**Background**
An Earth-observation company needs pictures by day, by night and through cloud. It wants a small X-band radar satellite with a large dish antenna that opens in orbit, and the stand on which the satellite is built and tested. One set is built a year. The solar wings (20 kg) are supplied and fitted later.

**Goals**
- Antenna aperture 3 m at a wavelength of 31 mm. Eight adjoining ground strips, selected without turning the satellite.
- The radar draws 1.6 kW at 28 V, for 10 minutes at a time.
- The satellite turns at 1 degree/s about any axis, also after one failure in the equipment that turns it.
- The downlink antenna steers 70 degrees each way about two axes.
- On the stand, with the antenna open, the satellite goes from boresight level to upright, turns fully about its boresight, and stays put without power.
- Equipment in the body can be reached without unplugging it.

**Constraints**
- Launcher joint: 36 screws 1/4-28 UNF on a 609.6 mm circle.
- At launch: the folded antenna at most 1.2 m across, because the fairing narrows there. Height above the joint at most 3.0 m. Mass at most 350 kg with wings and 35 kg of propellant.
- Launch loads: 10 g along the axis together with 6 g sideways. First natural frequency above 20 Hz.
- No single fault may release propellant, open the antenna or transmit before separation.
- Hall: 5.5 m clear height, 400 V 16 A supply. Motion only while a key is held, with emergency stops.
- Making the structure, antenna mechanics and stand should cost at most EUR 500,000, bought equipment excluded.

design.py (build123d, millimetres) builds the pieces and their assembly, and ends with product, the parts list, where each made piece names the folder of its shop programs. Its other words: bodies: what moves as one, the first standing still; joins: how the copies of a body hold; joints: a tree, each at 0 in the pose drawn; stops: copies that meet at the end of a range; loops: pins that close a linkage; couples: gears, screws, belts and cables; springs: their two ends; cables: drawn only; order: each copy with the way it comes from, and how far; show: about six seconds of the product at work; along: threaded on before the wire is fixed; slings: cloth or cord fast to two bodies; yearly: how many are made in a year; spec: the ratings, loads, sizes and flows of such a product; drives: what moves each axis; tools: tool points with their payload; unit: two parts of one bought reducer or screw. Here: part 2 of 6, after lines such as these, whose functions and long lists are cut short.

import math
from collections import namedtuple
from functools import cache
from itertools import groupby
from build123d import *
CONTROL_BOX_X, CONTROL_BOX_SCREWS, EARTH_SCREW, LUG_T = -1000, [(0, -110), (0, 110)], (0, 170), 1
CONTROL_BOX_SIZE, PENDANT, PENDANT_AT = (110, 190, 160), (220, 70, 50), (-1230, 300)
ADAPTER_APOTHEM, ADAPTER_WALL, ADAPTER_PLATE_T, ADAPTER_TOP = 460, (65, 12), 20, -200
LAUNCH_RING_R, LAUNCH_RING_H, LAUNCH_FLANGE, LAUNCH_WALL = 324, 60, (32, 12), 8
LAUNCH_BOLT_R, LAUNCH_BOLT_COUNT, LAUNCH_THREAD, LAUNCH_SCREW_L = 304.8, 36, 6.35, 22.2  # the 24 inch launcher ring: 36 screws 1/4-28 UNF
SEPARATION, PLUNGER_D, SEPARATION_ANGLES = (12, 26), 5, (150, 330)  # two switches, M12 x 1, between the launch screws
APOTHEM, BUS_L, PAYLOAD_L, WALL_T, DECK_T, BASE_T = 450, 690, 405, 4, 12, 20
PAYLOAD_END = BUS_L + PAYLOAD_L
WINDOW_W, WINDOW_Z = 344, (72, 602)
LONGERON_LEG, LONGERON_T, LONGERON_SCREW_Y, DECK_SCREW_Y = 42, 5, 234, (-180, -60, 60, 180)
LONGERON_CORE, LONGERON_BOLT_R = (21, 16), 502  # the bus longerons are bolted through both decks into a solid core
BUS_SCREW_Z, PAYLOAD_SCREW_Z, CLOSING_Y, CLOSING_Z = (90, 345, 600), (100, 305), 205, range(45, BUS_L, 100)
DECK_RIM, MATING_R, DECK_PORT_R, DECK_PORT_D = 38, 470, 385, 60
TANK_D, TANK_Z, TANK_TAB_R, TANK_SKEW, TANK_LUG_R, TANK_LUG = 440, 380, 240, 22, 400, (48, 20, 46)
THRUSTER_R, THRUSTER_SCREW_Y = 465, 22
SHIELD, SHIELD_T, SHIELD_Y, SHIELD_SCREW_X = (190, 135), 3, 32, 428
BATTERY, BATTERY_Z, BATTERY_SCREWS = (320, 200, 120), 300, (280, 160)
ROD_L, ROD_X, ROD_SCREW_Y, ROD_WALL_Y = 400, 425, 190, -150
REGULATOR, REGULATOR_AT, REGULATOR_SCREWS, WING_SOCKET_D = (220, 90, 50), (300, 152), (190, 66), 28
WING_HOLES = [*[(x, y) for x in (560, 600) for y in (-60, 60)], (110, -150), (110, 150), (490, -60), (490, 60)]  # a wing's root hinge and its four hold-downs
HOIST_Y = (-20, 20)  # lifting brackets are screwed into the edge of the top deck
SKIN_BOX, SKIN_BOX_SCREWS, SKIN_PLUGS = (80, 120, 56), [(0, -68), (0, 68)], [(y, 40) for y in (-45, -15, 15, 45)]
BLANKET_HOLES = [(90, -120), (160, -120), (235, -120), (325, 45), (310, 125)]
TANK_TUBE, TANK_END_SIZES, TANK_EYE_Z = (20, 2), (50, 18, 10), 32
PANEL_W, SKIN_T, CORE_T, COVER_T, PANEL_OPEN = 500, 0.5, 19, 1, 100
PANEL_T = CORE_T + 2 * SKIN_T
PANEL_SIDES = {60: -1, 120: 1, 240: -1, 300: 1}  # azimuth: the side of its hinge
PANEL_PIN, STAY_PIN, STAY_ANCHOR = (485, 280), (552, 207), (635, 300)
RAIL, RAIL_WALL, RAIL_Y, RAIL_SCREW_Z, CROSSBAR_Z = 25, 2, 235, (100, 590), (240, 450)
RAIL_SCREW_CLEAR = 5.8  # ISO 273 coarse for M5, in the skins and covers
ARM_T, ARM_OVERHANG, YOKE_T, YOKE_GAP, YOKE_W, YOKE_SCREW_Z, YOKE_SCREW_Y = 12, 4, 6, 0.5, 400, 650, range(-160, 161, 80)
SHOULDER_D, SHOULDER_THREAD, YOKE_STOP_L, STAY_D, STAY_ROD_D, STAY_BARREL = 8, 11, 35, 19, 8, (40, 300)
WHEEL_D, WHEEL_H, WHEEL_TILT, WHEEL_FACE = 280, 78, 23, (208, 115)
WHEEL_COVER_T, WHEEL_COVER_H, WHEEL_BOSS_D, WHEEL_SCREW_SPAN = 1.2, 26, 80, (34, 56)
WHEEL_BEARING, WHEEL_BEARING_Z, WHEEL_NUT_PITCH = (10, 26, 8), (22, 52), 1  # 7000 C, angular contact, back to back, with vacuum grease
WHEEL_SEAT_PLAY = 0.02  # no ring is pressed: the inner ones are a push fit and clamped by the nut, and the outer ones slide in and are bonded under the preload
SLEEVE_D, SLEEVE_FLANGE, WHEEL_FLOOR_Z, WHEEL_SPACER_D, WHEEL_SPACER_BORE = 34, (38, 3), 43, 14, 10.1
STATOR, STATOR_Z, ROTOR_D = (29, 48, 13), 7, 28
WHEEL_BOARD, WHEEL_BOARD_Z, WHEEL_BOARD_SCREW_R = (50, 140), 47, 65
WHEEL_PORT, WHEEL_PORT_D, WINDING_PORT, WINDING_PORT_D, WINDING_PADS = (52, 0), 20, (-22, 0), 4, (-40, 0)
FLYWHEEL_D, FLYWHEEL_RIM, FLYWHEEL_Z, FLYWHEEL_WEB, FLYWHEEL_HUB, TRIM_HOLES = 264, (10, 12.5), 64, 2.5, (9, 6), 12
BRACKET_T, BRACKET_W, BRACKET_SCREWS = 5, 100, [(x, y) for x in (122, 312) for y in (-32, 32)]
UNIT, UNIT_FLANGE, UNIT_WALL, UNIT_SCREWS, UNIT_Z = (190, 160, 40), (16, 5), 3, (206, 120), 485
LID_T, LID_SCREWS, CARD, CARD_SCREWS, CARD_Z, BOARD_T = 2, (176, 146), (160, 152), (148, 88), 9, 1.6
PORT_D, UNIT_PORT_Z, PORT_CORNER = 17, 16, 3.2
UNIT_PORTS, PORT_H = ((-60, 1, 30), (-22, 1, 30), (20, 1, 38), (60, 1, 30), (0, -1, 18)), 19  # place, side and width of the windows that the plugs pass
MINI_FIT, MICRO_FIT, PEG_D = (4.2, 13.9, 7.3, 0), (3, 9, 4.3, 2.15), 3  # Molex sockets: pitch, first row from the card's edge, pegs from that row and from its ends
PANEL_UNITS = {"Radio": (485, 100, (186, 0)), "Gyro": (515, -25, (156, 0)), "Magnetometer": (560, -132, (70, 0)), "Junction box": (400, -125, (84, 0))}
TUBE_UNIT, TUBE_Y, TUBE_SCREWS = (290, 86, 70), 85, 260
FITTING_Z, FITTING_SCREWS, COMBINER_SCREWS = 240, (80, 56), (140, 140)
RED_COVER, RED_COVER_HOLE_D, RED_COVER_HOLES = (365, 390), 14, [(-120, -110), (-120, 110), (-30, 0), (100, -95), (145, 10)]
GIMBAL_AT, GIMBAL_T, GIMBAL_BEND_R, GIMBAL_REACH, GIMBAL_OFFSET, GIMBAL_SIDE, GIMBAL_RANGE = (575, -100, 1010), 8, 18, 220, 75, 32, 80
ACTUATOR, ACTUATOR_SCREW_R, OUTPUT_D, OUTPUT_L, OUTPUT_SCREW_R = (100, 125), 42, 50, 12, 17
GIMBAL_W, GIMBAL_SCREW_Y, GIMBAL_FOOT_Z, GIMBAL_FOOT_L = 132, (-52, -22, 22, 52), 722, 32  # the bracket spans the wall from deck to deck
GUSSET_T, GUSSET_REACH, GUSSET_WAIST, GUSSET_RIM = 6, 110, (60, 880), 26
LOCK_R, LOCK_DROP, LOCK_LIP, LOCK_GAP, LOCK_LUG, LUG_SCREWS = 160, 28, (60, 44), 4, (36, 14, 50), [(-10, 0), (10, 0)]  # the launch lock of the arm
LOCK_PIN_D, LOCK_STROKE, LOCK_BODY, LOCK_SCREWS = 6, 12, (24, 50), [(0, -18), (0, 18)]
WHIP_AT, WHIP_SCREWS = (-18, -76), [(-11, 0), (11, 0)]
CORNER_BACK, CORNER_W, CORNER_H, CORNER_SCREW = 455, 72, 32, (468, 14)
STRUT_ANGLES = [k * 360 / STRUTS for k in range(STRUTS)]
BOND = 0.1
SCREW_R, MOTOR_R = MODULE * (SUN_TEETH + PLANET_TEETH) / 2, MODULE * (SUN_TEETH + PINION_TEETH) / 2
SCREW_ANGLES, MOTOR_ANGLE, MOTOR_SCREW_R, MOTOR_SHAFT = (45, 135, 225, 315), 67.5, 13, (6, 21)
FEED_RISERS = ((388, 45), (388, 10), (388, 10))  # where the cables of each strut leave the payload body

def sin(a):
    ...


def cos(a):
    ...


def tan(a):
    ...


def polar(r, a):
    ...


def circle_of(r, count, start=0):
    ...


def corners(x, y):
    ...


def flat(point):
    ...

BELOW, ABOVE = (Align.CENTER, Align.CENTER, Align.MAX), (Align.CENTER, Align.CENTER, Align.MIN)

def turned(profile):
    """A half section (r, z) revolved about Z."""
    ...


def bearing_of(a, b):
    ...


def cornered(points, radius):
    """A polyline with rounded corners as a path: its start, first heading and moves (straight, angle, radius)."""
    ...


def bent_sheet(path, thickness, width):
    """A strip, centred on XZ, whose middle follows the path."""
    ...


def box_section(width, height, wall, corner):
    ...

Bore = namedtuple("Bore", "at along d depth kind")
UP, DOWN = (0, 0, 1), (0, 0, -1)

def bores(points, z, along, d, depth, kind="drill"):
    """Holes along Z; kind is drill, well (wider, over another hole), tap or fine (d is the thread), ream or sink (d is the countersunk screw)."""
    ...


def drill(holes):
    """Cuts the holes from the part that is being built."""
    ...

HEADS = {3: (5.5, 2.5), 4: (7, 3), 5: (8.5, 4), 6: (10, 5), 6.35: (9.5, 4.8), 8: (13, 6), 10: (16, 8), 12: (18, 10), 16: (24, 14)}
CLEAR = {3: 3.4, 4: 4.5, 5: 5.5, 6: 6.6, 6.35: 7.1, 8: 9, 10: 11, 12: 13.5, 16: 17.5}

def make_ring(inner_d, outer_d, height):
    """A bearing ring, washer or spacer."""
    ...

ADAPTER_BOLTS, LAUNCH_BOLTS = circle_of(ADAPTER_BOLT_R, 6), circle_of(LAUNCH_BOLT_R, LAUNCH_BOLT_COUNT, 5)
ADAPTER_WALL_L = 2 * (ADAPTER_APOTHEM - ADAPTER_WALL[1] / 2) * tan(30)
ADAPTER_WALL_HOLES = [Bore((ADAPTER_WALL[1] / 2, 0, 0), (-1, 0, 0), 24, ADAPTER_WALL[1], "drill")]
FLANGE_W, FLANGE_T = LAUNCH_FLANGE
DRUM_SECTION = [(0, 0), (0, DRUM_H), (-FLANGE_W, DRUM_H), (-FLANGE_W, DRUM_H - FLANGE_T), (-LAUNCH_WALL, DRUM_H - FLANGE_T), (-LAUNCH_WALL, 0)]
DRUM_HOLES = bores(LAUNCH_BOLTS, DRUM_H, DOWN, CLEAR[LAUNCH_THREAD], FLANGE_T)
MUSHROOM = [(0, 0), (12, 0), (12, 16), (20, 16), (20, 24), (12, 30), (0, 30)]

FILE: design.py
def make_adapter_wall():
    (height, t), half = ADAPTER_WALL, ADAPTER_WALL_L / 2
    with BuildPart() as wall:
        with BuildSketch(Plane.XZ):
            Polygon(*[(x, side * (half + x * tan(30))) for x, side in ((-t / 2, -1), (t / 2, -1), (t / 2, 1), (-t / 2, 1))], align=None)
        extrude(amount=height / 2, both=True)
        drill(ADAPTER_WALL_HOLES)
    return wall.part


def make_adapter_plate():
    with BuildPart() as plate:
        with BuildSketch():
            RegularPolygon(ADAPTER_APOTHEM + 8, 6, major_radius=False, rotation=30)
            Circle(LAUNCH_RING_R - LAUNCH_WALL - 2, mode=Mode.SUBTRACT)
        extrude(amount=ADAPTER_PLATE_T)
    return plate.part


def make_adapter_drum():
    with BuildPart() as drum:
        add(turned([(LAUNCH_RING_R + r, z) for r, z in DRUM_SECTION]))
        drill(DRUM_HOLES)
    return drum.part


def make_control_box():
    """Controller, inverters, breakers and contactors inside; the mushroom stop button and the supply inlet on top."""
    width, _, height = CONTROL_BOX_SIZE
    with BuildPart() as box:
        Box(width, 240, 3, align=ABOVE)
        Box(*CONTROL_BOX_SIZE, align=ABOVE)
        with Locations((0, 40, height)):
            add(turned(MUSHROOM))
        with Locations((0, -45, height)):
            add(make_ring(47.5, 53, 37))  # IEC 60309, 16 A
        drill(bores(CONTROL_BOX_SCREWS, 0, UP, CLEAR[6], 3))
    return box.part


def make_pendant():
    """A stop button, and four keys that move an axis only while they are held; it is parked by the magnet in its back."""
    with BuildPart() as pendant:
        with BuildSketch():
            RectangleRounded(*PENDANT[:2], 10)
        extrude(amount=PENDANT[2])
        with Locations((-80, 0, PENDANT[2])):
            add(turned(MUSHROOM))
        with Locations((25, 0, PENDANT[2])), GridLocations(36, 0, 4, 1):
            Cylinder(12, 6, align=ABOVE)
    return pendant.part


def make_earth_lug():
    with BuildPart() as lug:
        Cylinder(5.5, LUG_T, align=ABOVE)
        with Locations((0, -10, 0)):
            Box(6, 20, LUG_T, align=ABOVE)
        with Locations((0, -15, 0)):
            Box(6, 10, 6, align=ABOVE)
        Hole(3.25)
    return lug.part


# Bus and payload body. A wall's x runs along the boresight, its y across, and its z inward.
INNER = APOTHEM - WALL_T
WALL_W = 2 * INNER * tan(30) - 0.4
FACE_ANGLES, CORNER_ANGLES = range(0, 360, 60), range(30, 360, 60)
RING_SECTION = [(0, 0), (0, LAUNCH_RING_H), (-FLANGE_W, LAUNCH_RING_H), (-FLANGE_W, LAUNCH_RING_H - FLANGE_T), (-LAUNCH_WALL, LAUNCH_RING_H - FLANGE_T),
                (-LAUNCH_WALL, FLANGE_T), (-FLANGE_W, FLANGE_T), (-FLANGE_W, 0)]
RING_BOLTS = circle_of(LAUNCH_BOLT_R, 12, 15)
SEPARATION_AT = [polar(LAUNCH_BOLT_R, a) for a in SEPARATION_ANGLES]
BASE_RING_HOLES = [*bores(LAUNCH_BOLTS, 0, UP, LAUNCH_THREAD, FLANGE_T, "tap"), *bores(RING_BOLTS, LAUNCH_RING_H, DOWN, 8, FLANGE_T, "tap"), *bores(SEPARATION_AT, 0, UP, SEPARATION[0], FLANGE_T, "fine")]


def spun(points, angles):
    """The points, repeated at each of the azimuths."""
    return [flat(Vector(point).rotate(Axis.Z, a)) for a in angles for point in points]


def make_base_ring():
    with BuildPart() as ring:
        add(turned([(LAUNCH_RING_R + r, z) for r, z in RING_SECTION]))
        drill(BASE_RING_HOLES)
    return ring.part


def make_separation_switch():
    """It is screwed into the base ring until its face lies 1 short of the launcher's. Its contacts are open for as long as the launcher, or the stand's adapter, holds its plunger in."""
    (d, length), r = SEPARATION, PLUNGER_D / 2 + 0.03
    return turned([(r, 1), (d / 2, 1), (d / 2, length), (0, length), (0, 16), (4.05, 16), (4.05, 6), (r, 6)])


def make_separation_plunger():
    """Drawn pressed in; its own spring puts it out by 4."""
    r = PLUNGER_D / 2
    return turned([(0, 0), (r - 0.5, 0), (r, 0.5), (r, 10), (4, 10), (4, 15.95), (0, 15.95)])


edge_holes = lambda thickness, across, d, depth: [Bore((*spun([(INNER, y)], [a])[0], thickness / 2), (-cos(a), -sin(a), 0), d, depth, "tap") for a in FACE_ANGLES for y in across]
EDGE_HOLES, LONGERON_BOLTS = edge_holes(DECK_T, DECK_SCREW_Y, 4, 11), spun([(LONGERON_BOLT_R, 0)], CORNER_ANGLES)
THRUSTER_SCREWS = [(0, -THRUSTER_SCREW_Y), (0, THRUSTER_SCREW_Y)]
SHIELD_SCREWS, ROD_SCREWS, ROD_ANGLES = [(0, -40), (0, 40)], [(0, -ROD_SCREW_Y), (0, ROD_SCREW_Y)], (0, 240)
MATING_SCREWS = spun([(MATING_R, 0)], CORNER_ANGLES)
CORNER_SCREWS = [(CORNER_SCREW[0], side * CORNER_SCREW[1]) for side in (-1, 1)]
TANK_TAB, TANK_SIDES, TANK_LUG_SCREWS = polar(TANK_TAB_R, TANK_SKEW), (1, -1) * 3, [(-15, 0), (15, 0)]
TANK_PLANES = [Rot(0, 0, a) * Pos(TANK_LUG_R, 0) * Rot(0, 0, side * bearing_of(TANK_TAB, (TANK_LUG_R, 0))) for a, side in zip(CORNER_ANGLES, TANK_SIDES)]  # the struts lean together in pairs
through_deck = lambda points, d, kind="drill": bores(points, 0, UP, d, DECK_T, kind)
through_base = lambda points, d, kind="drill": bores(points, 0, UP, d, BASE_T, kind)
BASE_TAPS = [*spun([(THRUSTER_R, y) for _, y in THRUSTER_SCREWS], CORNER_ANGLES), *spun([(DECK_PORT_R, y) for _, y in SKIN_BOX_SCREWS], [180]),
             *[p for a, side in PANEL_SIDES.items() for p in spun([(SHIELD_SCREW_X, y - side * SHIELD_Y) for _, y in SHIELD_SCREWS], [a])]]
BASE_DECK_HOLES = [*edge_holes(BASE_T, DECK_SCREW_Y, 4, 11), *through_base(RING_BOLTS + LONGERON_BOLTS, CLEAR[8]), *through_base(spun([(THRUSTER_R, 0)], CORNER_ANGLES), 10),
                   *through_base([flat((plane * Pos(at)).position) for plane in TANK_PLANES for at in TANK_LUG_SCREWS], CLEAR[8]), *bores(BASE_TAPS, 0, UP, 4, 14, "tap")]
MID_DECK_HOLES = [*EDGE_HOLES, *through_deck(MATING_SCREWS, CLEAR[8]), *through_deck(spun([(ROD_X, y) for _, y in ROD_SCREWS], ROD_ANGLES), 4, "tap"), *bores(LONGERON_BOLTS, DECK_T, DOWN, 8, DECK_T, "sink")]
PAYLOAD_DECK_HOLES = [*EDGE_HOLES, *through_deck(MATING_SCREWS, 8, "tap"), *through_deck(corners(*UNIT_SCREWS), 5, "tap")]
GIMBAL_TOP_SCREWS, GIMBAL_FOOT_SCREWS = ([(z - BUS_L, GIMBAL_AT[1] + y) for y in GIMBAL_SCREW_Y] for z in (PAYLOAD_END - DECK_T / 2, GIMBAL_FOOT_Z))
TOP_DECK_HOLES = [*EDGE_HOLES, *[Bore((-INNER, -y, DECK_T / 2), (1, 0, 0), 5, 17, "tap") for _, y in GIMBAL_TOP_SCREWS],
                  *edge_holes(DECK_T, HOIST_Y, 6, 18), *through_deck(spun(CORNER_SCREWS, CORNER_ANGLES), 6, "tap"), *through_deck(corners(*COMBINER_SCREWS), CLEAR[5])]


def deck(holes, spoke, hub_r, bore_r):
    """A hexagonal rim, six spokes and a hub."""
    with BuildPart() as plate:
        with BuildSketch():
            RegularPolygon(INNER, 6, major_radius=False, rotation=30)
            with BuildSketch(mode=Mode.SUBTRACT) as windows:
                RegularPolygon(INNER - DECK_RIM, 6, major_radius=False, rotation=30)
                Circle(hub_r, mode=Mode.SUBTRACT)
                for a in CORNER_ANGLES[:3]:
                    Rectangle(4 * INNER, spoke, rotation=a, mode=Mode.SUBTRACT)
                fillet(windows.vertices(), 15)
            Circle(bore_r, mode=Mode.SUBTRACT)
        extrude(amount=DECK_T)
        drill(holes)
    return plate.part


def make_base_deck():
    """Solid outside the base ring but for six ports, since it carries the whole satellite."""
    with BuildPart() as plate:
        with BuildSketch():
            RegularPolygon(INNER, 6, major_radius=False, rotation=30)
            Circle(LAUNCH_RING_R - FLANGE_W - 4, mode=Mode.SUBTRACT)
            with PolarLocations(DECK_PORT_R, 6):
                Circle(DECK_PORT_D / 2, mode=Mode.SUBTRACT)
        extrude(amount=BASE_T)
        drill(BASE_DECK_HOLES)
    return plate.part


def make_mid_deck():
    return deck(MID_DECK_HOLES, 32, 135, 105)


def make_payload_deck():
    return deck(PAYLOAD_DECK_HOLES, 32, 135, 90)


def make_top_deck():
    return deck(TOP_DECK_HOLES, 48, 115, 70)


BLANKET_PORTS = [(polar(MOTOR_R, MOTOR_ANGLE), 32), *[(*spun([at], [a]), 15) for at, a in zip(FEED_RISERS, STRUT_ANGLES)]]


def make_deck_blanket():
    with BuildPart() as blanket:
        with BuildSketch():
            RegularPolygon(INNER, 6, major_radius=False, rotation=30)
            with PolarLocations(INNER / cos(30), 6, 30):
                Rectangle(2 * (INNER / cos(30) - CORNER_BACK + 2), 200, mode=Mode.SUBTRACT)
            for at, r in [*BLANKET_PORTS, *[(at, 6) for at in corners(*COMBINER_SCREWS)]]:
                with Locations(at):
                    Circle(r, mode=Mode.SUBTRACT)
        extrude(amount=SKIN_T)
    return blanket.part


LEG_END = INNER * tan(30) - LONGERON_LEG
LONGERON_SECTION = [(INNER / cos(30), 0), *spun([(INNER, -LEG_END), (INNER - LONGERON_T, -LEG_END)], [30]), ((INNER - LONGERON_T) / cos(30), 0),
                    *spun([(INNER - LONGERON_T, LEG_END), (INNER, LEG_END)], [-30])]
LONGERON_SECTION = [(x - INNER / cos(30), y) for x, y in LONGERON_SECTION]
CORE_NECK = (LONGERON_SECTION[3][0] - LONGERON_CORE[1] / 2 * tan(30), -LONGERON_CORE[0])
CORED_SECTION = [*LONGERON_SECTION[:3], *[(x, side * LONGERON_CORE[1] / 2) for side in (1, -1) for x in CORE_NECK[::side]], *LONGERON_SECTION[4:]]
BUS_LONGERON_L = BUS_L - BASE_T - DECK_T


def leg_holes(heights, start):
    return [Bore((*flat(Vector(INNER, -side * LONGERON_SCREW_Y).rotate(Axis.Z, 30 * side) - Vector(INNER / cos(30), 0)), z - start), (-cos(30), -side * sin(30), 0), 4, LONGERON_T, "tap")
            for side in (-1, 1) for z in heights]


BUS_LONGERON_HOLES = [*leg_holes(BUS_SCREW_Z, BASE_T), *[Bore((LONGERON_BOLT_R - INNER / cos(30), 0, z), along, 8, 26, "tap") for z, along in ((0, UP), (BUS_LONGERON_L, DOWN))]]
PAYLOAD_LONGERON_HOLES = leg_holes(PAYLOAD_SCREW_Z, DECK_T)


def longeron(section, length, holes):
    with BuildPart() as bar:
        with BuildSketch():
            Polygon(*section, align=None)
        extrude(amount=length, dir=UP)
        drill(holes)
    return bar.part


def make_bus_longeron():
    return longeron(CORED_SECTION, BUS_LONGERON_L, BUS_LONGERON_HOLES)


def make_payload_longeron():
    return longeron(LONGERON_SECTION, PAYLOAD_L - 2 * DECK_T, PAYLOAD_LONGERON_HOLES)


def wall_screws(length, heights, rear_deck):
    return [*[(x, y) for x in (rear_deck / 2, length - DECK_T / 2) for y in DECK_SCREW_Y], *[(x, side * LONGERON_SCREW_Y) for side in (-1, 1) for x in heights]]


shifted = lambda points, x, y=0: [(u + x, v + y) for u, v in points]
through_wall = lambda points, d, kind="drill": bores(points, 0, UP, d, WALL_T, kind)
FRAME_SCREWS, BODY_SCREWS = wall_screws(BUS_L, BUS_SCREW_Z, BASE_T), wall_screws(PAYLOAD_L, PAYLOAD_SCREW_Z, DECK_T)
CLOSING_SCREWS = [(x, side * CLOSING_Y) for x in CLOSING_Z for side in (-1, 1)]
YOKE_SCREWS = [(x, y) for x in (YOKE_SCREW_Z, BUS_L - YOKE_SCREW_Z) for y in YOKE_SCREW_Y]
WALL_ROD_SCREWS = [(BUS_L / 2 + y, ROD_WALL_Y) for _, y in ROD_SCREWS]
TUBE_SCREW_AT = [(PAYLOAD_L / 2 + x, y) for x, y in corners(TUBE_SCREWS, 2 * TUBE_Y)]
SIDE_FRAME_HOLES = through_wall(FRAME_SCREWS, 4, "sink") + through_wall(CLOSING_SCREWS, 4, "tap")
SIDE_WALL_HOLES = [*through_wall(FRAME_SCREWS, 4, "sink"), *through_wall(YOKE_SCREWS, 4, "tap"), *through_wall(shifted(corners(*BATTERY_SCREWS), BATTERY_Z), CLEAR[6]),
                   *through_wall(WALL_ROD_SCREWS, 4, "tap"), *through_wall(shifted(corners(*REGULATOR_SCREWS), *REGULATOR_AT), CLEAR[5]), *through_wall([REGULATOR_AT], WING_SOCKET_D + 2),
                   *through_wall(WING_HOLES, CLEAR[6])]
FITTING_PORT = (FITTING_Z - 75, 0)
BODY_HOLES = [*through_wall(BODY_SCREWS + TUBE_SCREW_AT, 4, "sink"), *through_wall([FITTING_PORT], PORT_D), *through_wall([(PAYLOAD_L - DECK_T / 2, y) for y in HOIST_Y], CLEAR[6])]
PAYLOAD_PANEL_HOLES = [*BODY_HOLES, *through_wall(shifted(corners(*FITTING_SCREWS), FITTING_Z), 4, "tap"), *through_wall(BLANKET_HOLES, CLEAR[5])]
GIMBAL_PANEL_HOLES = [*BODY_HOLES, *through_wall(GIMBAL_TOP_SCREWS, CLEAR[5]), *through_wall(GIMBAL_FOOT_SCREWS, 5, "tap")]


def wall(length, holes, window=False):
    with BuildPart() as plate:
        with BuildSketch():
            Rectangle(length, WALL_W, align=(Align.MIN, Align.CENTER))
            if window:
                with Locations((sum(WINDOW_Z) / 2, 0)):
                    RectangleRounded(WINDOW_Z[1] - WINDOW_Z[0], WINDOW_W, 10, mode=Mode.SUBTRACT)
        extrude(amount=WALL_T)
        drill(holes)
    return plate.part


def make_side_frame():
    return wall(BUS_L, SIDE_FRAME_HOLES, window=True)


def make_side_wall():
    return wall(BUS_L, SIDE_WALL_HOLES)


def make_payload_panel():
    return wall(PAYLOAD_L, PAYLOAD_PANEL_HOLES)


def make_gimbal_panel():
    return wall(PAYLOAD_L, GIMBAL_PANEL_HOLES)


def make_radiator_cover():
    with BuildPart() as cover:
        with BuildSketch():
            RectangleRounded(*RED_COVER, 6)
            with Locations(*RED_COVER_HOLES):
                Circle(RED_COVER_HOLE_D / 2, mode=Mode.SUBTRACT)
        extrude(amount=COVER_T)
    return cover.part


def pressed_strut(span, tube, ends):
    """A tube along X with both ends pressed flat; span lies between its eyes."""
    (d, t), (flat_l, eye, screw) = tube, ends
    wide, neck = math.pi * (d - t) / 2 + t, span / 2 + eye - flat_l
    with BuildPart() as strut:
        with BuildSketch(Plane.YZ):
            Circle(d / 2)
            Circle(d / 2 - t, mode=Mode.SUBTRACT)
        extrude(amount=neck - 1.2 * d)
        for inset, mode in ((0, Mode.ADD), (t, Mode.SUBTRACT)):
            with BuildSketch(Plane.YZ.offset(neck - 1.2 * d)):
                Circle(d / 2 - inset)
            with BuildSketch(Plane.YZ.offset(neck - inset)):
                SlotOverall(wide - 2 * inset, max(2 * (t - inset), 0.2))
            loft(ruled=True, mode=mode)
        with BuildSketch(Plane.YZ.offset(neck)):
            SlotOverall(wide, 2 * t)
        extrude(amount=flat_l)
        with Locations((span / 2, 0)):
            Hole(CLEAR[screw] / 2)
        mirror(about=Plane.YZ)
    return strut.part


TANK_EYES = ((0, BASE_T + TANK_EYE_Z), (-math.dist(TANK_TAB, (TANK_LUG_R, 0)), TANK_Z))
TANK_TABS = [plane * Pos(TANK_EYES[1][0], 0) * Rot(-90 * side, 0, 0) for plane, side in zip(TANK_PLANES, TANK_SIDES)]
TANK_LUG_HOLES = [*bores(TANK_LUG_SCREWS, 0, UP, 8, 20, "tap"), Bore((0, TANK_LUG[1] / 2, TANK_EYE_Z), (0, -1, 0), TANK_END_SIZES[2], TANK_LUG[1], "tap")]
TANK_HOLES = [Bore(tuple((tab * Pos(0, 0, TANK_LUG[1] / 2)).position), tuple(-Plane(tab).z_dir), TANK_END_SIZES[2], TANK_LUG[1], "tap") for tab in TANK_TABS]
TANK_OUTLET_Z = -TANK_D / 2 - 12


def make_tank_strut():
    """With the tank full, 6 g sideways and 10 g along the axis put 2.8 kN on the worst strut: less than its screws hold by friction, and 70 MPa in an eye if they didn't."""
    return pressed_strut(math.dist(*TANK_EYES), TANK_TUBE, TANK_END_SIZES)


def make_tank_lug():
    with BuildPart() as lug:
        Box(*TANK_LUG, align=ABOVE)
        drill(TANK_LUG_HOLES)
    return lug.part


def make_tank():
    """The gas valve is the front boss. The rear one holds the fill valve, the latch valve and the pressure sensor, with one socket for them and the heaters, and has an outlet for each thruster."""
    with BuildPart() as tank:
        Sphere(TANK_D / 2)
        Cylinder(16, TANK_D + 50)
        with Locations(*TANK_TABS), Locations((-18, 0)):
            Box(68, 34, TANK_LUG[1])
        Sphere(TANK_D / 2 - 1.5, mode=Mode.SUBTRACT)
        drill([*TANK_HOLES, *bores([(0, 0)], TANK_OUTLET_Z - 4, UP, 12, 20), *[Bore((*polar(16, a), TANK_OUTLET_Z), (*polar(-1, a), 0), 4.5, 12, "drill") for a in CORNER_ANGLES]])
    return tank.part


def make_thruster():
    with BuildPart() as thruster:
        add(turned([(0, 0), (17, 0), (17, 55), (8, 60), (8, 72), (17, 76), (17, 105), (4, 112), (12, 135), (11, 135), (0, 112)]))
        with BuildSketch():
            SlotOverall(58, 16, rotation=90)
        extrude(amount=4)
        drill(bores(THRUSTER_SCREWS, 0, UP, CLEAR[4], 4))
    return thruster.part


SHIELD_PATH = cornered([(-12, SHIELD_T / 2), (APOTHEM - SHIELD_SCREW_X - 2, SHIELD_T / 2), (APOTHEM - SHIELD_SCREW_X - 2, SHIELD[0])], 2 * SHIELD_T)


def make_plume_shield():
    with BuildPart() as shield:
        add(bent_sheet(SHIELD_PATH, SHIELD_T, SHIELD[1]))
        drill(bores(SHIELD_SCREWS, 0, UP, CLEAR[4], SHIELD_T))
    return shield.part


BATTERY_HOLES = bores(corners(*BATTERY_SCREWS), 0, UP, 6, 16, "tap")


def make_battery():
    with BuildPart() as battery:
        with BuildSketch():
            RectangleRounded(*BATTERY[:2], 8)
        extrude(amount=BATTERY[2])
        with Locations((BATTERY[0] / 2, 0, 80)):
            Box(20, 70, 24)
        drill(BATTERY_HOLES)
    return battery.part


REGULATOR_HOLES = bores(corners(*REGULATOR_SCREWS), 0, UP, 5, 12, "tap")


def make_array_regulator():
    """The socket for a solar wing stands out through the wall."""
    with BuildPart() as regulator:
        with BuildSketch():
            RectangleRounded(*REGULATOR[:2], 6)
        extrude(amount=REGULATOR[2])
        Cylinder(WING_SOCKET_D / 2, WALL_T + 14, align=BELOW)
        with Locations((0, 0, -WALL_T)):
            Cylinder(WING_SOCKET_D / 2 - 3, 14, align=BELOW, mode=Mode.SUBTRACT)
        drill(REGULATOR_HOLES)
    return regulator.part


def make_skin_connector():
    """Battery plug, arming plug, flight plug and umbilical socket. They face outward behind the base deck, where a hand reaches them with all panels shut."""
    depth, width, _ = SKIN_BOX
    with BuildPart() as box:
        Box(*SKIN_BOX, align=ABOVE)
        Box(24, width + 30, 4, align=ABOVE)
        with BuildSketch(Plane.YZ.offset(depth / 2)):
            with Locations(*SKIN_PLUGS):
                Circle(13)
        extrude(amount=35)
        with BuildSketch(Plane.YZ.offset(depth / 2 + 20)):
            with Locations(SKIN_PLUGS[-1]):
                Circle(10)
        extrude(amount=15, mode=Mode.SUBTRACT)
        drill(bores(SKIN_BOX_SCREWS, 0, UP, CLEAR[4], 4))
    return box.part


def make_torque_rod():
    with BuildPart() as rod:
        with Locations(Plane.XZ * Pos(0, 15)):
            Cylinder(12, ROD_L - 50)
        with GridLocations(0, ROD_L - 50, 1, 2):
            Box(24, 12, 27, align=ABOVE)
        with GridLocations(0, ROD_L - 25, 1, 2):
            Box(24, 25, 4, align=ABOVE)
        drill(bores(ROD_SCREWS, 0, UP, CLEAR[4], 4))
    return rod.part


TUBE_HOLES = bores([(-TUBE_SCREWS / 2, 0), (TUBE_SCREWS / 2, 0)], 0, UP, 4, 12, "tap")
COMBINER_HOLES = bores(corners(*COMBINER_SCREWS), 0, UP, 5, 12, "tap")


def make_tube_amplifier():
    """The supply is the block; the tube with its collector lies on it."""
    with BuildPart() as unit:
        Box(*TUBE_UNIT[:2], 40, align=ABOVE)
        with Locations(Plane.YZ * Pos(0, TUBE_UNIT[2] - 22)):
            Cylinder(14, 240)
            with Locations((0, 0, -95)):
                Cylinder(22, 70)
        drill(TUBE_HOLES)
    return unit.part


def make_slim_unit():
    with BuildPart() as unit:
        Box(*TUBE_UNIT, align=ABOVE)
        drill(TUBE_HOLES)
    return unit.part


def make_combiner():
    with BuildPart() as combiner:
        with BuildSketch():
            RegularPolygon(130, 10)
        extrude(amount=60)
        with PolarLocations(128, 10, 18):
            with Locations((0, 0, 35)):
                Box(20, 41, 41)
        drill(COMBINER_HOLES)
    return combiner.part


FITTING_HOLES = bores(corners(*FITTING_SCREWS), 0, UP, CLEAR[4], 5)


def make_star_tracker(side):
    """Camera, conical baffle and foil-wrapped heat strap, on a foot."""
    with BuildPart() as tracker:
        Box(100, 76, 5, align=ABOVE)
        Box(56, 36, 50, align=ABOVE)
        with Locations(Pos(25, 0, 52) * Rot(0, 0, -side * 50) * Rot(0, -70, 0)):
            Cylinder(20, 70, align=ABOVE)
            with Locations((0, 0, 70)):
                add(turned([(0, 0), (20, 0), (62, 100), (60, 100), (17, 6), (0, 6)]))
        with BuildSketch(Plane((10, side * 5, 30), z_dir=(-0.5, side, 0))):
            Circle(18)
        with BuildSketch(Plane((-95, side * 205, 14), z_dir=(-0.5, side, 0))):
            Circle(12)
        loft()
        drill(FITTING_HOLES)
    return tracker.part


def make_sensor_pod():
    """Sun sensors and the navigation receiver under one foil blanket."""
    with BuildPart() as pod:
        Box(100, 76, 5, align=ABOVE)
        with BuildSketch(Plane.XZ):
            Polygon((-28, 0), (28, 0), (28, 14), (110, 14), (110, 115), (70, 150), (-105, 150), (-105, 14), (-28, 14), align=None)
        extrude(amount=20, both=True)
        with BuildSketch(Plane.XZ.offset(40)):
            Polygon((-105, 6), (110, 6), (110, 115), (70, 150), (-105, 150), align=None)
        extrude(amount=160)
        with Locations((0, -30, 60)):
            Box(56, 24, 90)
        drill(FITTING_HOLES)
    return pod.part


# Equipment panels
RAIL_SCREWS = [(x, side * RAIL_Y) for x in RAIL_SCREW_Z for side in (-1, 1)]
UNIT_SCREW_AT = shifted(corners(*UNIT_SCREWS), UNIT_Z)
SENSOR_SCREWS = {name: [(x + side * dx / 2, y + side * dy / 2) for side in (-1, 1)] for name, (x, y, (dx, dy)) in PANEL_UNITS.items()}
UNIT_INSERTS = UNIT_SCREW_AT + [point for points in SENSOR_SCREWS.values() for point in points]
CORE_HOLES = bores(RAIL_SCREWS + UNIT_INSERTS, 0, UP, 5, CORE_T, "tap") + bores(BRACKET_SCREWS, 0, UP, CLEAR[5], CORE_T) + bores(CLOSING_SCREWS, 0, UP, CLEAR[4], CORE_T)


def panel_layer(thickness, holes):
    with BuildPart() as layer:
        with BuildSketch():
            Rectangle(BUS_L, PANEL_W, align=(Align.MIN, Align.CENTER))
        extrude(amount=thickness)
        drill(holes)
    return layer.part


def make_panel_skin():
    return panel_layer(SKIN_T, bores(RAIL_SCREWS, 0, UP, RAIL_SCREW_CLEAR, SKIN_T) + bores(UNIT_INSERTS + BRACKET_SCREWS, 0, UP, CLEAR[5], SKIN_T) + bores(CLOSING_SCREWS, 0, UP, CLEAR[4], SKIN_T))


def make_panel_core():
    return panel_layer(CORE_T, CORE_HOLES)


def make_panel_cover():
    return panel_layer(COVER_T, bores(RAIL_SCREWS, 0, UP, RAIL_SCREW_CLEAR, COVER_T) + bores(BRACKET_SCREWS, 0, UP, 12, COVER_T) + bores(CLOSING_SCREWS, 0, UP, 9, COVER_T))


FRAME_X = APOTHEM + PANEL_T + COVER_T
RAIL_START = ARM_T - ARM_OVERHANG
RAIL_L = BUS_L - 2 * RAIL_START
RAIL_HOLES = [Bore((side * RAIL / 2, 0, z - RAIL_START), (-side, 0, 0), d, RAIL_WALL, "drill") for side, d in ((-1, CLEAR[5]), (1, 11)) for z in RAIL_SCREW_Z]
ARM_HOLES = bores([(PANEL_PIN[0], -PANEL_PIN[1]), STAY_PIN], ARM_T / 2, DOWN, 6, ARM_T, "tap")


def make_frame_rail():
    with BuildPart() as rail:
        extrude(box_section(RAIL, RAIL, RAIL_WALL, RAIL_WALL), amount=RAIL_L)
        drill(RAIL_HOLES)
    return rail.part


def make_frame_bar():
    with BuildPart() as bar:
        extrude(box_section(RAIL, RAIL, RAIL_WALL, RAIL_WALL), amount=2 * RAIL_Y - RAIL)
    return bar.part


def make_frame_arm():
    (x, y), (horn_x, horn_y), top = PANEL_PIN, STAY_PIN, FRAME_X + RAIL + 4
    with BuildPart() as arm:
        with BuildSketch(Plane.XY.offset(-ARM_T / 2)) as outline:
            Polygon((FRAME_X, -y - 14), (top, -y - 14), (top, horn_y - 50), (horn_x + 14, horn_y - 12), (horn_x + 14, horn_y + 16), (top, PANEL_W / 2 + 2), (FRAME_X, PANEL_W / 2 + 2), align=None)
            fillet(outline.vertices().filter_by(lambda corner: corner.Y < PANEL_W / 2), 11)
        extrude(amount=ARM_T)
        drill(ARM_HOLES)
    return arm.part


YOKE_Z = BUS_L + ARM_OVERHANG + YOKE_GAP
YOKE_PATH = cornered([(APOTHEM + YOKE_T / 2, YOKE_SCREW_Z - 20), (APOTHEM + YOKE_T / 2, YOKE_Z + YOKE_T / 2), (STAY_ANCHOR[0] + 20, YOKE_Z + YOKE_T / 2)], 2 * YOKE_T)
both_sides = lambda point: [(point[0], -point[1]), point]
YOKE_STOPS = both_sides(flat(Vector(PANEL_PIN) + Vector(FRAME_X + RAIL + 4 + HEADS[6][0] / 2 - PANEL_PIN[0], YOKE_STOP_L).rotate(Axis.Z, 60 - PANEL_OPEN)))
REAR_YOKE_HOLES = bores(both_sides(PANEL_PIN), YOKE_Z, UP, SHOULDER_D, YOKE_T, "ream") + bores(YOKE_STOPS, YOKE_Z, UP, 6, YOKE_T, "tap")

FRONT_YOKE_HOLES = REAR_YOKE_HOLES + bores(both_sides(STAY_ANCHOR), YOKE_Z, UP, 6, YOKE_T, "tap")


def make_front_yoke():
    top, out = STAY_ANCHOR
    return hinge_yoke([(top + 16, out + 18), (top + 16, out - 30), (PANEL_PIN[0] + 55, YOKE_W / 2 - 30)], FRONT_YOKE_HOLES)


def make_rear_yoke():
    return hinge_yoke([(PANEL_PIN[0] + 55, PANEL_PIN[1] + 30)], REAR_YOKE_HOLES)


def hinge_yoke(ear, holes):
    x, y = PANEL_PIN
    half = [(APOTHEM - 1, YOKE_W / 2), (x - 16, YOKE_W / 2), (x - 16, y + 24), *ear]
    with BuildPart() as yoke:
        add(bent_sheet(YOKE_PATH, YOKE_T, 2 * STAY_ANCHOR[1] + 60))
        with BuildSketch() as outline:
            Polygon(*[(u, -v) for u, v in half], *half[::-1], align=None)
            fillet(outline.vertices().filter_by(lambda corner: abs(abs(corner.Y) - YOKE_W / 2) > 1), 14)
        extrude(amount=2 * BUS_L, mode=Mode.INTERSECT)
        drill(holes + [Bore((APOTHEM, v, YOKE_SCREW_Z), (1, 0, 0), CLEAR[4], YOKE_T, "drill") for v in YOKE_SCREW_Y])
    return yoke.part


def swung(point, side):
    """Where a point of a closed panel lies when the panel is open."""
    pin = Vector(PANEL_PIN[0], side * PANEL_PIN[1])
    return pin + (Vector(point) - pin).rotate(Axis.Z, side * PANEL_OPEN)


STAY_Z = YOKE_Z + YOKE_T + 10
STAY_L = (swung(STAY_PIN, -1).rotate(Axis.Z, 60) - Vector(STAY_ANCHOR)).length


def make_stay_barrel():
    with BuildPart() as barrel:
        Cylinder(STAY_D / 2 + 1, 19.6)
        with BuildSketch(Plane.YZ):
            Circle(STAY_D / 2)
        extrude(amount=STAY_BARREL[1])
        with BuildSketch(Plane.YZ.offset(STAY_BARREL[0])):
            Circle(STAY_ROD_D / 2 + 0.04)
        extrude(amount=STAY_BARREL[1], mode=Mode.SUBTRACT)
        Hole(SHOULDER_D / 2)
    return barrel.part


def make_stay_rod():
    """The strut moves only while the lever at its eye is pressed, and locks where it is let go."""
    with BuildPart() as rod:
        with Locations((0, 0, 8.3)):
            Cylinder(8, 24.6, align=BELOW)
        with Locations(Pos(-6, 0, 5) * Rot(0, 12, 0)):
            Box(55, 8, 3, align=(Align.MAX, Align.CENTER, Align.CENTER))
        with BuildSketch(Plane.YZ):
            Circle(STAY_ROD_D / 2)
        extrude(amount=STAY_BARREL[0] - STAY_L)
        Hole(SHOULDER_D / 2)
    return rod.part


# Reaction wheel: flywheel, motor, bearings and driver under a bonded cover; it is changed whole, with its bracket.
WHEEL_SEAT = (WHEEL_FACE[0] + WHEEL_H * sin(WHEEL_TILT), WHEEL_FACE[1] - WHEEL_H * cos(WHEEL_TILT))
WHEEL_SCREWS, WHEEL_BOARD_SCREWS = corners(*WHEEL_SCREW_SPAN), circle_of(WHEEL_BOARD_SCREW_R, 3, 60)
WHEEL_LIP_Z, WHEEL_LIP_R, STATOR_TOP = WHEEL_H - WHEEL_COVER_H, WHEEL_D / 2 - WHEEL_COVER_T - BOND, STATOR_Z + STATOR[2]
SEAT_R, JOURNAL_R, (LOW_Z, HIGH_Z) = (WHEEL_BEARING[1] + WHEEL_SEAT_PLAY) / 2, WHEEL_BEARING[0] / 2, WHEEL_BEARING_Z
SPACER_Z, COLLAR_Z, STATOR_R, SLEEVE_R = LOW_Z + WHEEL_BEARING[2], HIGH_Z + WHEEL_BEARING[2], STATOR[1] / 2 + 0.02, SLEEVE_D / 2
WHEEL_BASE_PROFILE = [(STATOR_R + 1, 0), (WHEEL_BOSS_D / 2 - 0.5, 0), (WHEEL_BOSS_D / 2, 0.5), (WHEEL_BOSS_D / 2, 37), (WHEEL_D / 2, WHEEL_LIP_Z - 2), (WHEEL_D / 2, WHEEL_LIP_Z), (WHEEL_LIP_R, WHEEL_LIP_Z),
                      (WHEEL_LIP_R, WHEEL_LIP_Z + 7.5), (WHEEL_LIP_R - 0.5, WHEEL_LIP_Z + 8), (WHEEL_LIP_R - 3, WHEEL_LIP_Z + 8), (WHEEL_LIP_R - 3, WHEEL_LIP_Z + 0.5), (90, WHEEL_BOARD_Z),
                      (WHEEL_BOARD_SCREW_R - 4, WHEEL_BOARD_Z), (WHEEL_BOARD_SCREW_R - 4, WHEEL_FLOOR_Z), (SLEEVE_R + 0.5, WHEEL_FLOOR_Z), (SLEEVE_R, WHEEL_FLOOR_Z - 0.5), (SLEEVE_R, STATOR_TOP),
                      (STATOR_R, STATOR_TOP), (STATOR_R, 1)]
WHEEL_BASE_HOLES = [*bores(WHEEL_SCREWS, 0, UP, 4, 14, "tap"), *bores(WHEEL_BOARD_SCREWS, WHEEL_BOARD_Z, DOWN, 3, 9, "tap"), *bores([WHEEL_PORT], WHEEL_BOARD_Z, DOWN, WHEEL_PORT_D, 11),
                    *bores([WINDING_PORT], WHEEL_FLOOR_Z, DOWN, WINDING_PORT_D, WHEEL_FLOOR_Z - STATOR_TOP)]
SLEEVE_PROFILE = [(SEAT_R + 0.5, LOW_Z), (SLEEVE_R - 0.52, LOW_Z), (SLEEVE_R - 0.02, LOW_Z + 0.5), (SLEEVE_R - 0.02, WHEEL_FLOOR_Z), (SLEEVE_FLANGE[0] / 2, WHEEL_FLOOR_Z),
                  (SLEEVE_FLANGE[0] / 2, WHEEL_FLOOR_Z + SLEEVE_FLANGE[1]), (SLEEVE_R, WHEEL_FLOOR_Z + SLEEVE_FLANGE[1]), (SLEEVE_R, COLLAR_Z), (SEAT_R + 0.5, COLLAR_Z), (SEAT_R, COLLAR_Z - 0.5),
                  (SEAT_R, HIGH_Z), (SEAT_R - 1.5, HIGH_Z), (SEAT_R - 1.5, SPACER_Z), (SEAT_R, SPACER_Z), (SEAT_R, LOW_Z + 0.5)]
FLYWHEEL_TOP, HUB_TOP, STUB_R = FLYWHEEL_Z + FLYWHEEL_WEB, FLYWHEEL_Z + FLYWHEEL_HUB[1], FLYWHEEL_HUB[0] / 2
WHEEL_SHAFT_PROFILE = [(0, STATOR_Z - 5.5), (3.2, STATOR_Z - 5.5), (4, STATOR_Z - 4.7), (4, STATOR_Z + 2), (JOURNAL_R - 0.325, STATOR_Z + 2), (JOURNAL_R - 0.025, STATOR_Z + 2.3), (JOURNAL_R - 0.025, LOW_Z), (JOURNAL_R, LOW_Z + 0.3),
                       (JOURNAL_R, COLLAR_Z), (7.2, COLLAR_Z), (7.2, FLYWHEEL_Z), (STUB_R + 0.02, FLYWHEEL_Z), (STUB_R + 0.02, HUB_TOP - 2.3), (4, HUB_TOP - 2), (4, HUB_TOP + 4.2), (3.2, HUB_TOP + 5), (0, HUB_TOP + 5)]
FLYWHEEL_PROFILE = [(STUB_R, FLYWHEEL_Z), (FLYWHEEL_D / 2 - FLYWHEEL_RIM[0], FLYWHEEL_Z), (FLYWHEEL_D / 2 - FLYWHEEL_RIM[0], FLYWHEEL_TOP - FLYWHEEL_RIM[1]),
                    (FLYWHEEL_D / 2, FLYWHEEL_TOP - FLYWHEEL_RIM[1]), (FLYWHEEL_D / 2, FLYWHEEL_TOP - 0.5), (FLYWHEEL_D / 2 - 0.5, FLYWHEEL_TOP), (40, FLYWHEEL_TOP), (14, HUB_TOP), (STUB_R, HUB_TOP)]
FLYWHEEL_HOLES = bores(circle_of((FLYWHEEL_D - FLYWHEEL_RIM[0]) / 2, TRIM_HOLES), FLYWHEEL_TOP, DOWN, 3, FLYWHEEL_RIM[1], "tap")
COVER_CORNER = 6


def make_wheel_base():
    with BuildPart() as base:
        add(turned(WHEEL_BASE_PROFILE))
        drill(WHEEL_BASE_HOLES)
    return base.part


def make_wheel_sleeve():
    """Chromium steel like the shaft and the spacer. It grows as the bearings do, so that fits and preload hold in warmth and cold."""
    return turned(SLEEVE_PROFILE)


def make_wheel_spacer():
    """The nut comes up solid on it. It is lapped to suit its sleeve and bearings, for a preload of 40 N."""
    return make_ring(WHEEL_SPACER_BORE, WHEEL_SPACER_D, HIGH_Z - SPACER_Z)


def make_wheel_rotor():
    r, hub = WHEEL_BEARING[0] / 2, WHEEL_SPACER_D / 2
    return turned([(r, STATOR_Z), (ROTOR_D / 2, STATOR_Z), (ROTOR_D / 2, STATOR_TOP), (hub, STATOR_TOP), (hub, LOW_Z), (r, LOW_Z)])


def make_wheel_shaft():
    return turned(WHEEL_SHAFT_PROFILE)


def make_flywheel():
    """It is balanced in its own bearings before the cover goes on, by grub screws in the rim; which holes take them differs from wheel to wheel, so none is drawn"""
    with BuildPart() as flywheel:
        add(turned(FLYWHEEL_PROFILE))
        drill(FLYWHEEL_HOLES)
    return flywheel.part


def make_wheel_cover():
    with BuildPart() as cover:
        Cylinder(WHEEL_D / 2, WHEEL_COVER_H, align=ABOVE)
        fillet(cover.faces().sort_by(Axis.Z)[0].edges(), COVER_CORNER + WHEEL_COVER_T)
        offset(amount=-WHEEL_COVER_T, openings=cover.faces().sort_by(Axis.Z)[-1])
    return cover.part


def make_wheel_board():
    """Its latched supply socket is on the underside, in the port of the base."""
    with BuildPart() as board:
        add(make_ring(*WHEEL_BOARD, BOARD_T))
        drill(bores(WHEEL_BOARD_SCREWS, 0, UP, 3.2, BOARD_T))
    return board.part


on_slope = lambda s: flat(Vector(WHEEL_SEAT) + Vector(s, -BRACKET_T / 2).rotate(Axis.Z, WHEEL_TILT))
BRACKET_PATH = cornered([(BRACKET_SCREWS[0][0] - 14, BRACKET_T / 2), on_slope((BRACKET_T / 2 - on_slope(0)[1]) / sin(WHEEL_TILT)), on_slope(52),
                         (on_slope(52)[0], BRACKET_T / 2), (BRACKET_SCREWS[-1][0] + 14, BRACKET_T / 2)], 1.75 * BRACKET_T)
WHEEL_ON_PANEL = Pos(WHEEL_SEAT[0], 0, WHEEL_SEAT[1]) * Rot(0, -WHEEL_TILT, 0)
BRACKET_HOLES = bores(BRACKET_SCREWS, 0, UP, 5, BRACKET_T, "tap")


def make_wheel_bracket():
    with BuildPart() as bracket:
        add(bent_sheet(BRACKET_PATH, BRACKET_T, BRACKET_W))
        with BuildSketch(Plane(WHEEL_ON_PANEL)):
            with Locations(*WHEEL_SCREWS):
                Circle(CLEAR[4] / 2)
        extrude(amount=-BRACKET_T, mode=Mode.SUBTRACT)
        drill(BRACKET_HOLES)
    return bracket.part


# Electronics unit: one case and lid for all cards
UNIT_HOLES = [*bores(corners(*UNIT_SCREWS), UNIT_FLANGE[1], DOWN, CLEAR[5], UNIT_FLANGE[1]), *bores(corners(*LID_SCREWS), UNIT[2], DOWN, 3, 11, "tap"),
              *bores(corners(*CARD_SCREWS), CARD_Z, DOWN, 3, CARD_Z, "tap")]


def make_unit_case():
    with BuildPart() as case:
        with BuildSketch():
            RectangleRounded(UNIT[0] + 2 * UNIT_FLANGE[0], UNIT[1], 6)
        extrude(amount=UNIT_FLANGE[1])
        with BuildSketch():
            RectangleRounded(*UNIT[:2], 6)
        extrude(amount=UNIT[2])
        with BuildSketch(Plane.XY.offset(UNIT_WALL)) as pocket:
            Rectangle(UNIT[0] - 2 * UNIT_WALL, UNIT[1] - 2 * UNIT_WALL)
            with Locations(*corners(*UNIT[:2])):
                RectangleRounded(28, 28, 4, mode=Mode.SUBTRACT)
            fillet(pocket.vertices().filter_by(lambda v: abs(v.X) > UNIT[0] / 2 - 4 or abs(v.Y) > UNIT[1] / 2 - 4), 6.5)
        extrude(amount=UNIT[2], mode=Mode.SUBTRACT)
        with Locations(*corners(*CARD_SCREWS)):
            Cylinder(4, CARD_Z, align=ABOVE)
        for x, side, width in UNIT_PORTS:
            with BuildSketch(Plane.XZ.offset(-side * (UNIT[1] - UNIT_WALL) / 2)):
                with Locations((x, CARD_Z + PORT_H / 2)):
                    RectangleRounded(width, PORT_H, PORT_CORNER)
            extrude(amount=UNIT_WALL, both=True, mode=Mode.SUBTRACT)
        drill(UNIT_HOLES)
    return case.part


def make_unit_lid():
    with BuildPart() as lid:
        with BuildSketch():
            RectangleRounded(*UNIT[:2], 6)
            with Locations(*corners(*LID_SCREWS)):
                Circle(CLEAR[3] / 2, mode=Mode.SUBTRACT)
        extrude(amount=LID_T)
    return lid.part


def unit_card(*sockets):
    """Each socket, given by its series and poles, stands on its pegs with its mouth at a window of the case."""
    with BuildPart() as card:
        with BuildSketch() as outline:
            Rectangle(*CARD)
            chamfer(outline.vertices(), 4)
            with Locations(*corners(*CARD_SCREWS)):
                Circle(1.6, mode=Mode.SUBTRACT)
            for (x, side, _), ((pitch, depth, ahead, inset), poles) in zip(UNIT_PORTS, sockets):
                with Locations((x, side * (CARD[1] / 2 - depth + ahead))), GridLocations(pitch * (poles / 2 - 1) - 2 * inset, 0, 2 if poles > 4 else 1, 1):
                    Circle(PEG_D / 2, mode=Mode.SUBTRACT)
        extrude(amount=BOARD_T)
    return card.part


def make_drive_card():
    return unit_card((MINI_FIT, 10), (MICRO_FIT, 16), (MICRO_FIT, 20), (MICRO_FIT, 10), (MICRO_FIT, 4))


def make_power_card():
    return unit_card((MINI_FIT, 8), (MINI_FIT, 8), (MICRO_FIT, 20), (MINI_FIT, 10), (MICRO_FIT, 4))


def make_processor_card():
    return unit_card((MINI_FIT, 10), (MINI_FIT, 10), (MICRO_FIT, 4), (MINI_FIT, 10), (MICRO_FIT, 4))


def make_radar_card():
    return unit_card((MINI_FIT, 10), (MICRO_FIT, 8), (MICRO_FIT, 10), (MICRO_FIT, 12), (MICRO_FIT, 8))


def footed(name, body):
    """A bought unit on a foot with two screws."""
    span = PANEL_UNITS[name][2][0]
    with BuildPart() as unit:
        Box(span + 14, 20, 5, align=ABOVE)
        add(body)
        drill(bores([(-span / 2, 0), (span / 2, 0)], 0, UP, CLEAR[5], 5))
    return unit.part


def make_radio():
    with BuildPart() as body:
        Box(172, 90, 58, align=ABOVE)
        with Locations((-25, -5, 58)):
            Cylinder(38, 8, align=ABOVE)
    return footed("Radio", body.part)


def make_gyro():
    return footed("Gyro", turned([(0, 0), (66, 0), (66, 70), (72, 70), (72, 82), (68, 82), (68, 110), (72, 110), (72, 122), (60, 140), (0, 140)]))


def make_magnetometer():
    return footed("Magnetometer", turned([(0, 0), (24, 0), (24, 110), (28, 110), (28, 140), (16, 140), (16, 146), (0, 146)]))


def make_junction_box():
    with BuildPart() as body:
        Box(70, 60, 110, align=ABOVE)
    return footed("Junction box", body.part)


# Downlink gimbal
ACTUATOR_SCREWS, OUTPUT_SCREWS = circle_of(ACTUATOR_SCREW_R, 4, 45), circle_of(OUTPUT_SCREW_R, 4, 45)
ACTUATOR_HOLES, OUTPUT_HOLES = bores(ACTUATOR_SCREWS, 0, DOWN, 4, 12, "tap"), bores(OUTPUT_SCREWS, OUTPUT_L, DOWN, 4, 12, "tap")
SHELF_Z, LIP_X = GIMBAL_AT[2] + GIMBAL_T / 2, GIMBAL_AT[0] + LOCK_R - GIMBAL_T / 2
GIMBAL_BRACKET_PATH = cornered([(APOTHEM + GIMBAL_T / 2, PAYLOAD_END + 2), (APOTHEM + GIMBAL_T / 2, SHELF_Z), (LIP_X, SHELF_Z), (LIP_X, GIMBAL_AT[2] - LOCK_LIP[1])], GIMBAL_BEND_R)
GIMBAL_ARM_PATH = cornered([(-34, GIMBAL_T / 2), (GIMBAL_SIDE + GIMBAL_T / 2, GIMBAL_T / 2), (GIMBAL_SIDE + GIMBAL_T / 2, GIMBAL_OFFSET + 56)], GIMBAL_BEND_R)
in_lip = lambda y, d, kind: Bore((LIP_X + GIMBAL_T / 2, GIMBAL_AT[1] + y, GIMBAL_AT[2] - LOCK_DROP), (-1, 0, 0), d, GIMBAL_T, kind)
GIMBAL_BRACKET_HOLES = [in_lip(0, 10, "ream"), *[in_lip(y, 4, "tap") for _, y in LOCK_SCREWS], *bores(shifted(ACTUATOR_SCREWS, *GIMBAL_AT[:2]), GIMBAL_AT[2], UP, CLEAR[4], GIMBAL_T),
                        *[Bore((APOTHEM + GIMBAL_T, y, BUS_L + z), (-1, 0, 0), CLEAR[5], GIMBAL_T, "drill") for z, y in GIMBAL_TOP_SCREWS]]
GIMBAL_FOOT_HOLES, LUG_Y = bores([(0, y) for y in GIMBAL_SCREW_Y], 0, UP, CLEAR[5], GIMBAL_T), -LOCK_R - LOCK_GAP - LOCK_LUG[1] / 2
GIMBAL_ARM_HOLES = [*bores(OUTPUT_SCREWS, 0, UP, CLEAR[4], GIMBAL_T), *bores(shifted(WHIP_SCREWS, *WHIP_AT), 0, UP, 4, GIMBAL_T, "tap"), *bores(shifted(LUG_SCREWS, 0, LUG_Y), 0, UP, CLEAR[5], GIMBAL_T),
                    *[Bore((GIMBAL_SIDE + GIMBAL_T, y - GIMBAL_REACH, z + GIMBAL_OFFSET), (-1, 0, 0), CLEAR[4], GIMBAL_T, "drill") for y, z in ACTUATOR_SCREWS]]
LOCK_LUG_HOLES = [*bores(LUG_SCREWS, 0, DOWN, 5, 16, "tap"), Bore((0, LOCK_LUG[1] / 2, -OUTPUT_L - LOCK_DROP), (0, -1, 0), LOCK_PIN_D + 0.05, LOCK_LUG[1], "ream")]


def make_actuator_case():
    with BuildPart() as case:
        add(turned([(0, -ACTUATOR[1]), (36, -ACTUATOR[1]), (42, 8 - ACTUATOR[1]), (42, -60), (ACTUATOR[0] / 2, -56), (ACTUATOR[0] / 2, 0), (OUTPUT_D / 2 + 0.05, 0),
                    (OUTPUT_D / 2 + 0.05, -15.9), (30.05, -15.9), (30.05, -30.1), (0, -30.1)]))
        drill(ACTUATOR_HOLES)
    return case.part


def make_actuator_output():
    with BuildPart() as output:
        add(turned([(0, -30), (30, -30), (30, -16), (OUTPUT_D / 2, -16), (OUTPUT_D / 2, OUTPUT_L), (0, OUTPUT_L)]))
        drill(OUTPUT_HOLES)
    return output.part


def make_gimbal_bracket():
    """A leg that is screwed into the top deck, the shelf for the azimuth actuator, and a lip for the pin puller."""
    x, y, z = GIMBAL_AT
    half = [(APOTHEM - 1, GIMBAL_W / 2), (x + GUSSET_REACH, GIMBAL_W / 2), (LIP_X - 18, LOCK_LIP[0] / 2), (LIP_X + GIMBAL_T, LOCK_LIP[0] / 2)]
    with BuildPart() as bracket:
        with Locations((0, y, 0)):
            add(bent_sheet(GIMBAL_BRACKET_PATH, GIMBAL_T, GIMBAL_W + 2))
        with BuildSketch():
            Polygon(*[(u, y - v) for u, v in half], *[(u, y + v) for u, v in half[::-1]], align=None)
            with Locations((x, y)):
                Circle(OUTPUT_D / 2 + 2, mode=Mode.SUBTRACT)
        extrude(amount=2 * PAYLOAD_END, mode=Mode.INTERSECT)
        drill(GIMBAL_BRACKET_HOLES)
    return bracket.part


def make_gimbal_gusset():
    """One is welded to each side of the bracket and its foot. Its x counts from the wall, and its y along the boresight."""
    tip, shelf, rear, (waist_x, waist_z), rim = GIMBAL_AT[0] + GUSSET_REACH - APOTHEM, GIMBAL_AT[2] + GIMBAL_T, GIMBAL_FOOT_Z - GIMBAL_FOOT_L / 2, GUSSET_WAIST, GUSSET_RIM
    with BuildPart() as gusset:
        with BuildSketch():
            Polygon((0, rear), (16, rear), GUSSET_WAIST, (tip, shelf - rim), (tip, shelf), (40, shelf), (20, PAYLOAD_END + 2), (0, PAYLOAD_END + 2), align=None)
            with BuildSketch(mode=Mode.SUBTRACT) as window:
                Polygon((waist_x - rim, waist_z + 10), (tip - 2 * rim, shelf - rim), (waist_x - rim, shelf - rim), align=None)
                fillet(window.vertices(), 12)
        extrude(amount=GUSSET_T)
    return gusset.part


def make_gimbal_foot():
    with BuildPart() as foot:
        Box(GIMBAL_FOOT_L, GIMBAL_W, GIMBAL_T, align=ABOVE)
        drill(GIMBAL_FOOT_HOLES)
    return foot.part


def make_lock_lug():
    """The lock pin enters it along the arm, and so carries the arm's far end both along the launch axis and sideways."""
    with BuildPart() as lug:
        Box(*LOCK_LUG, align=BELOW)
        drill(LOCK_LUG_HOLES)
    return lug.part
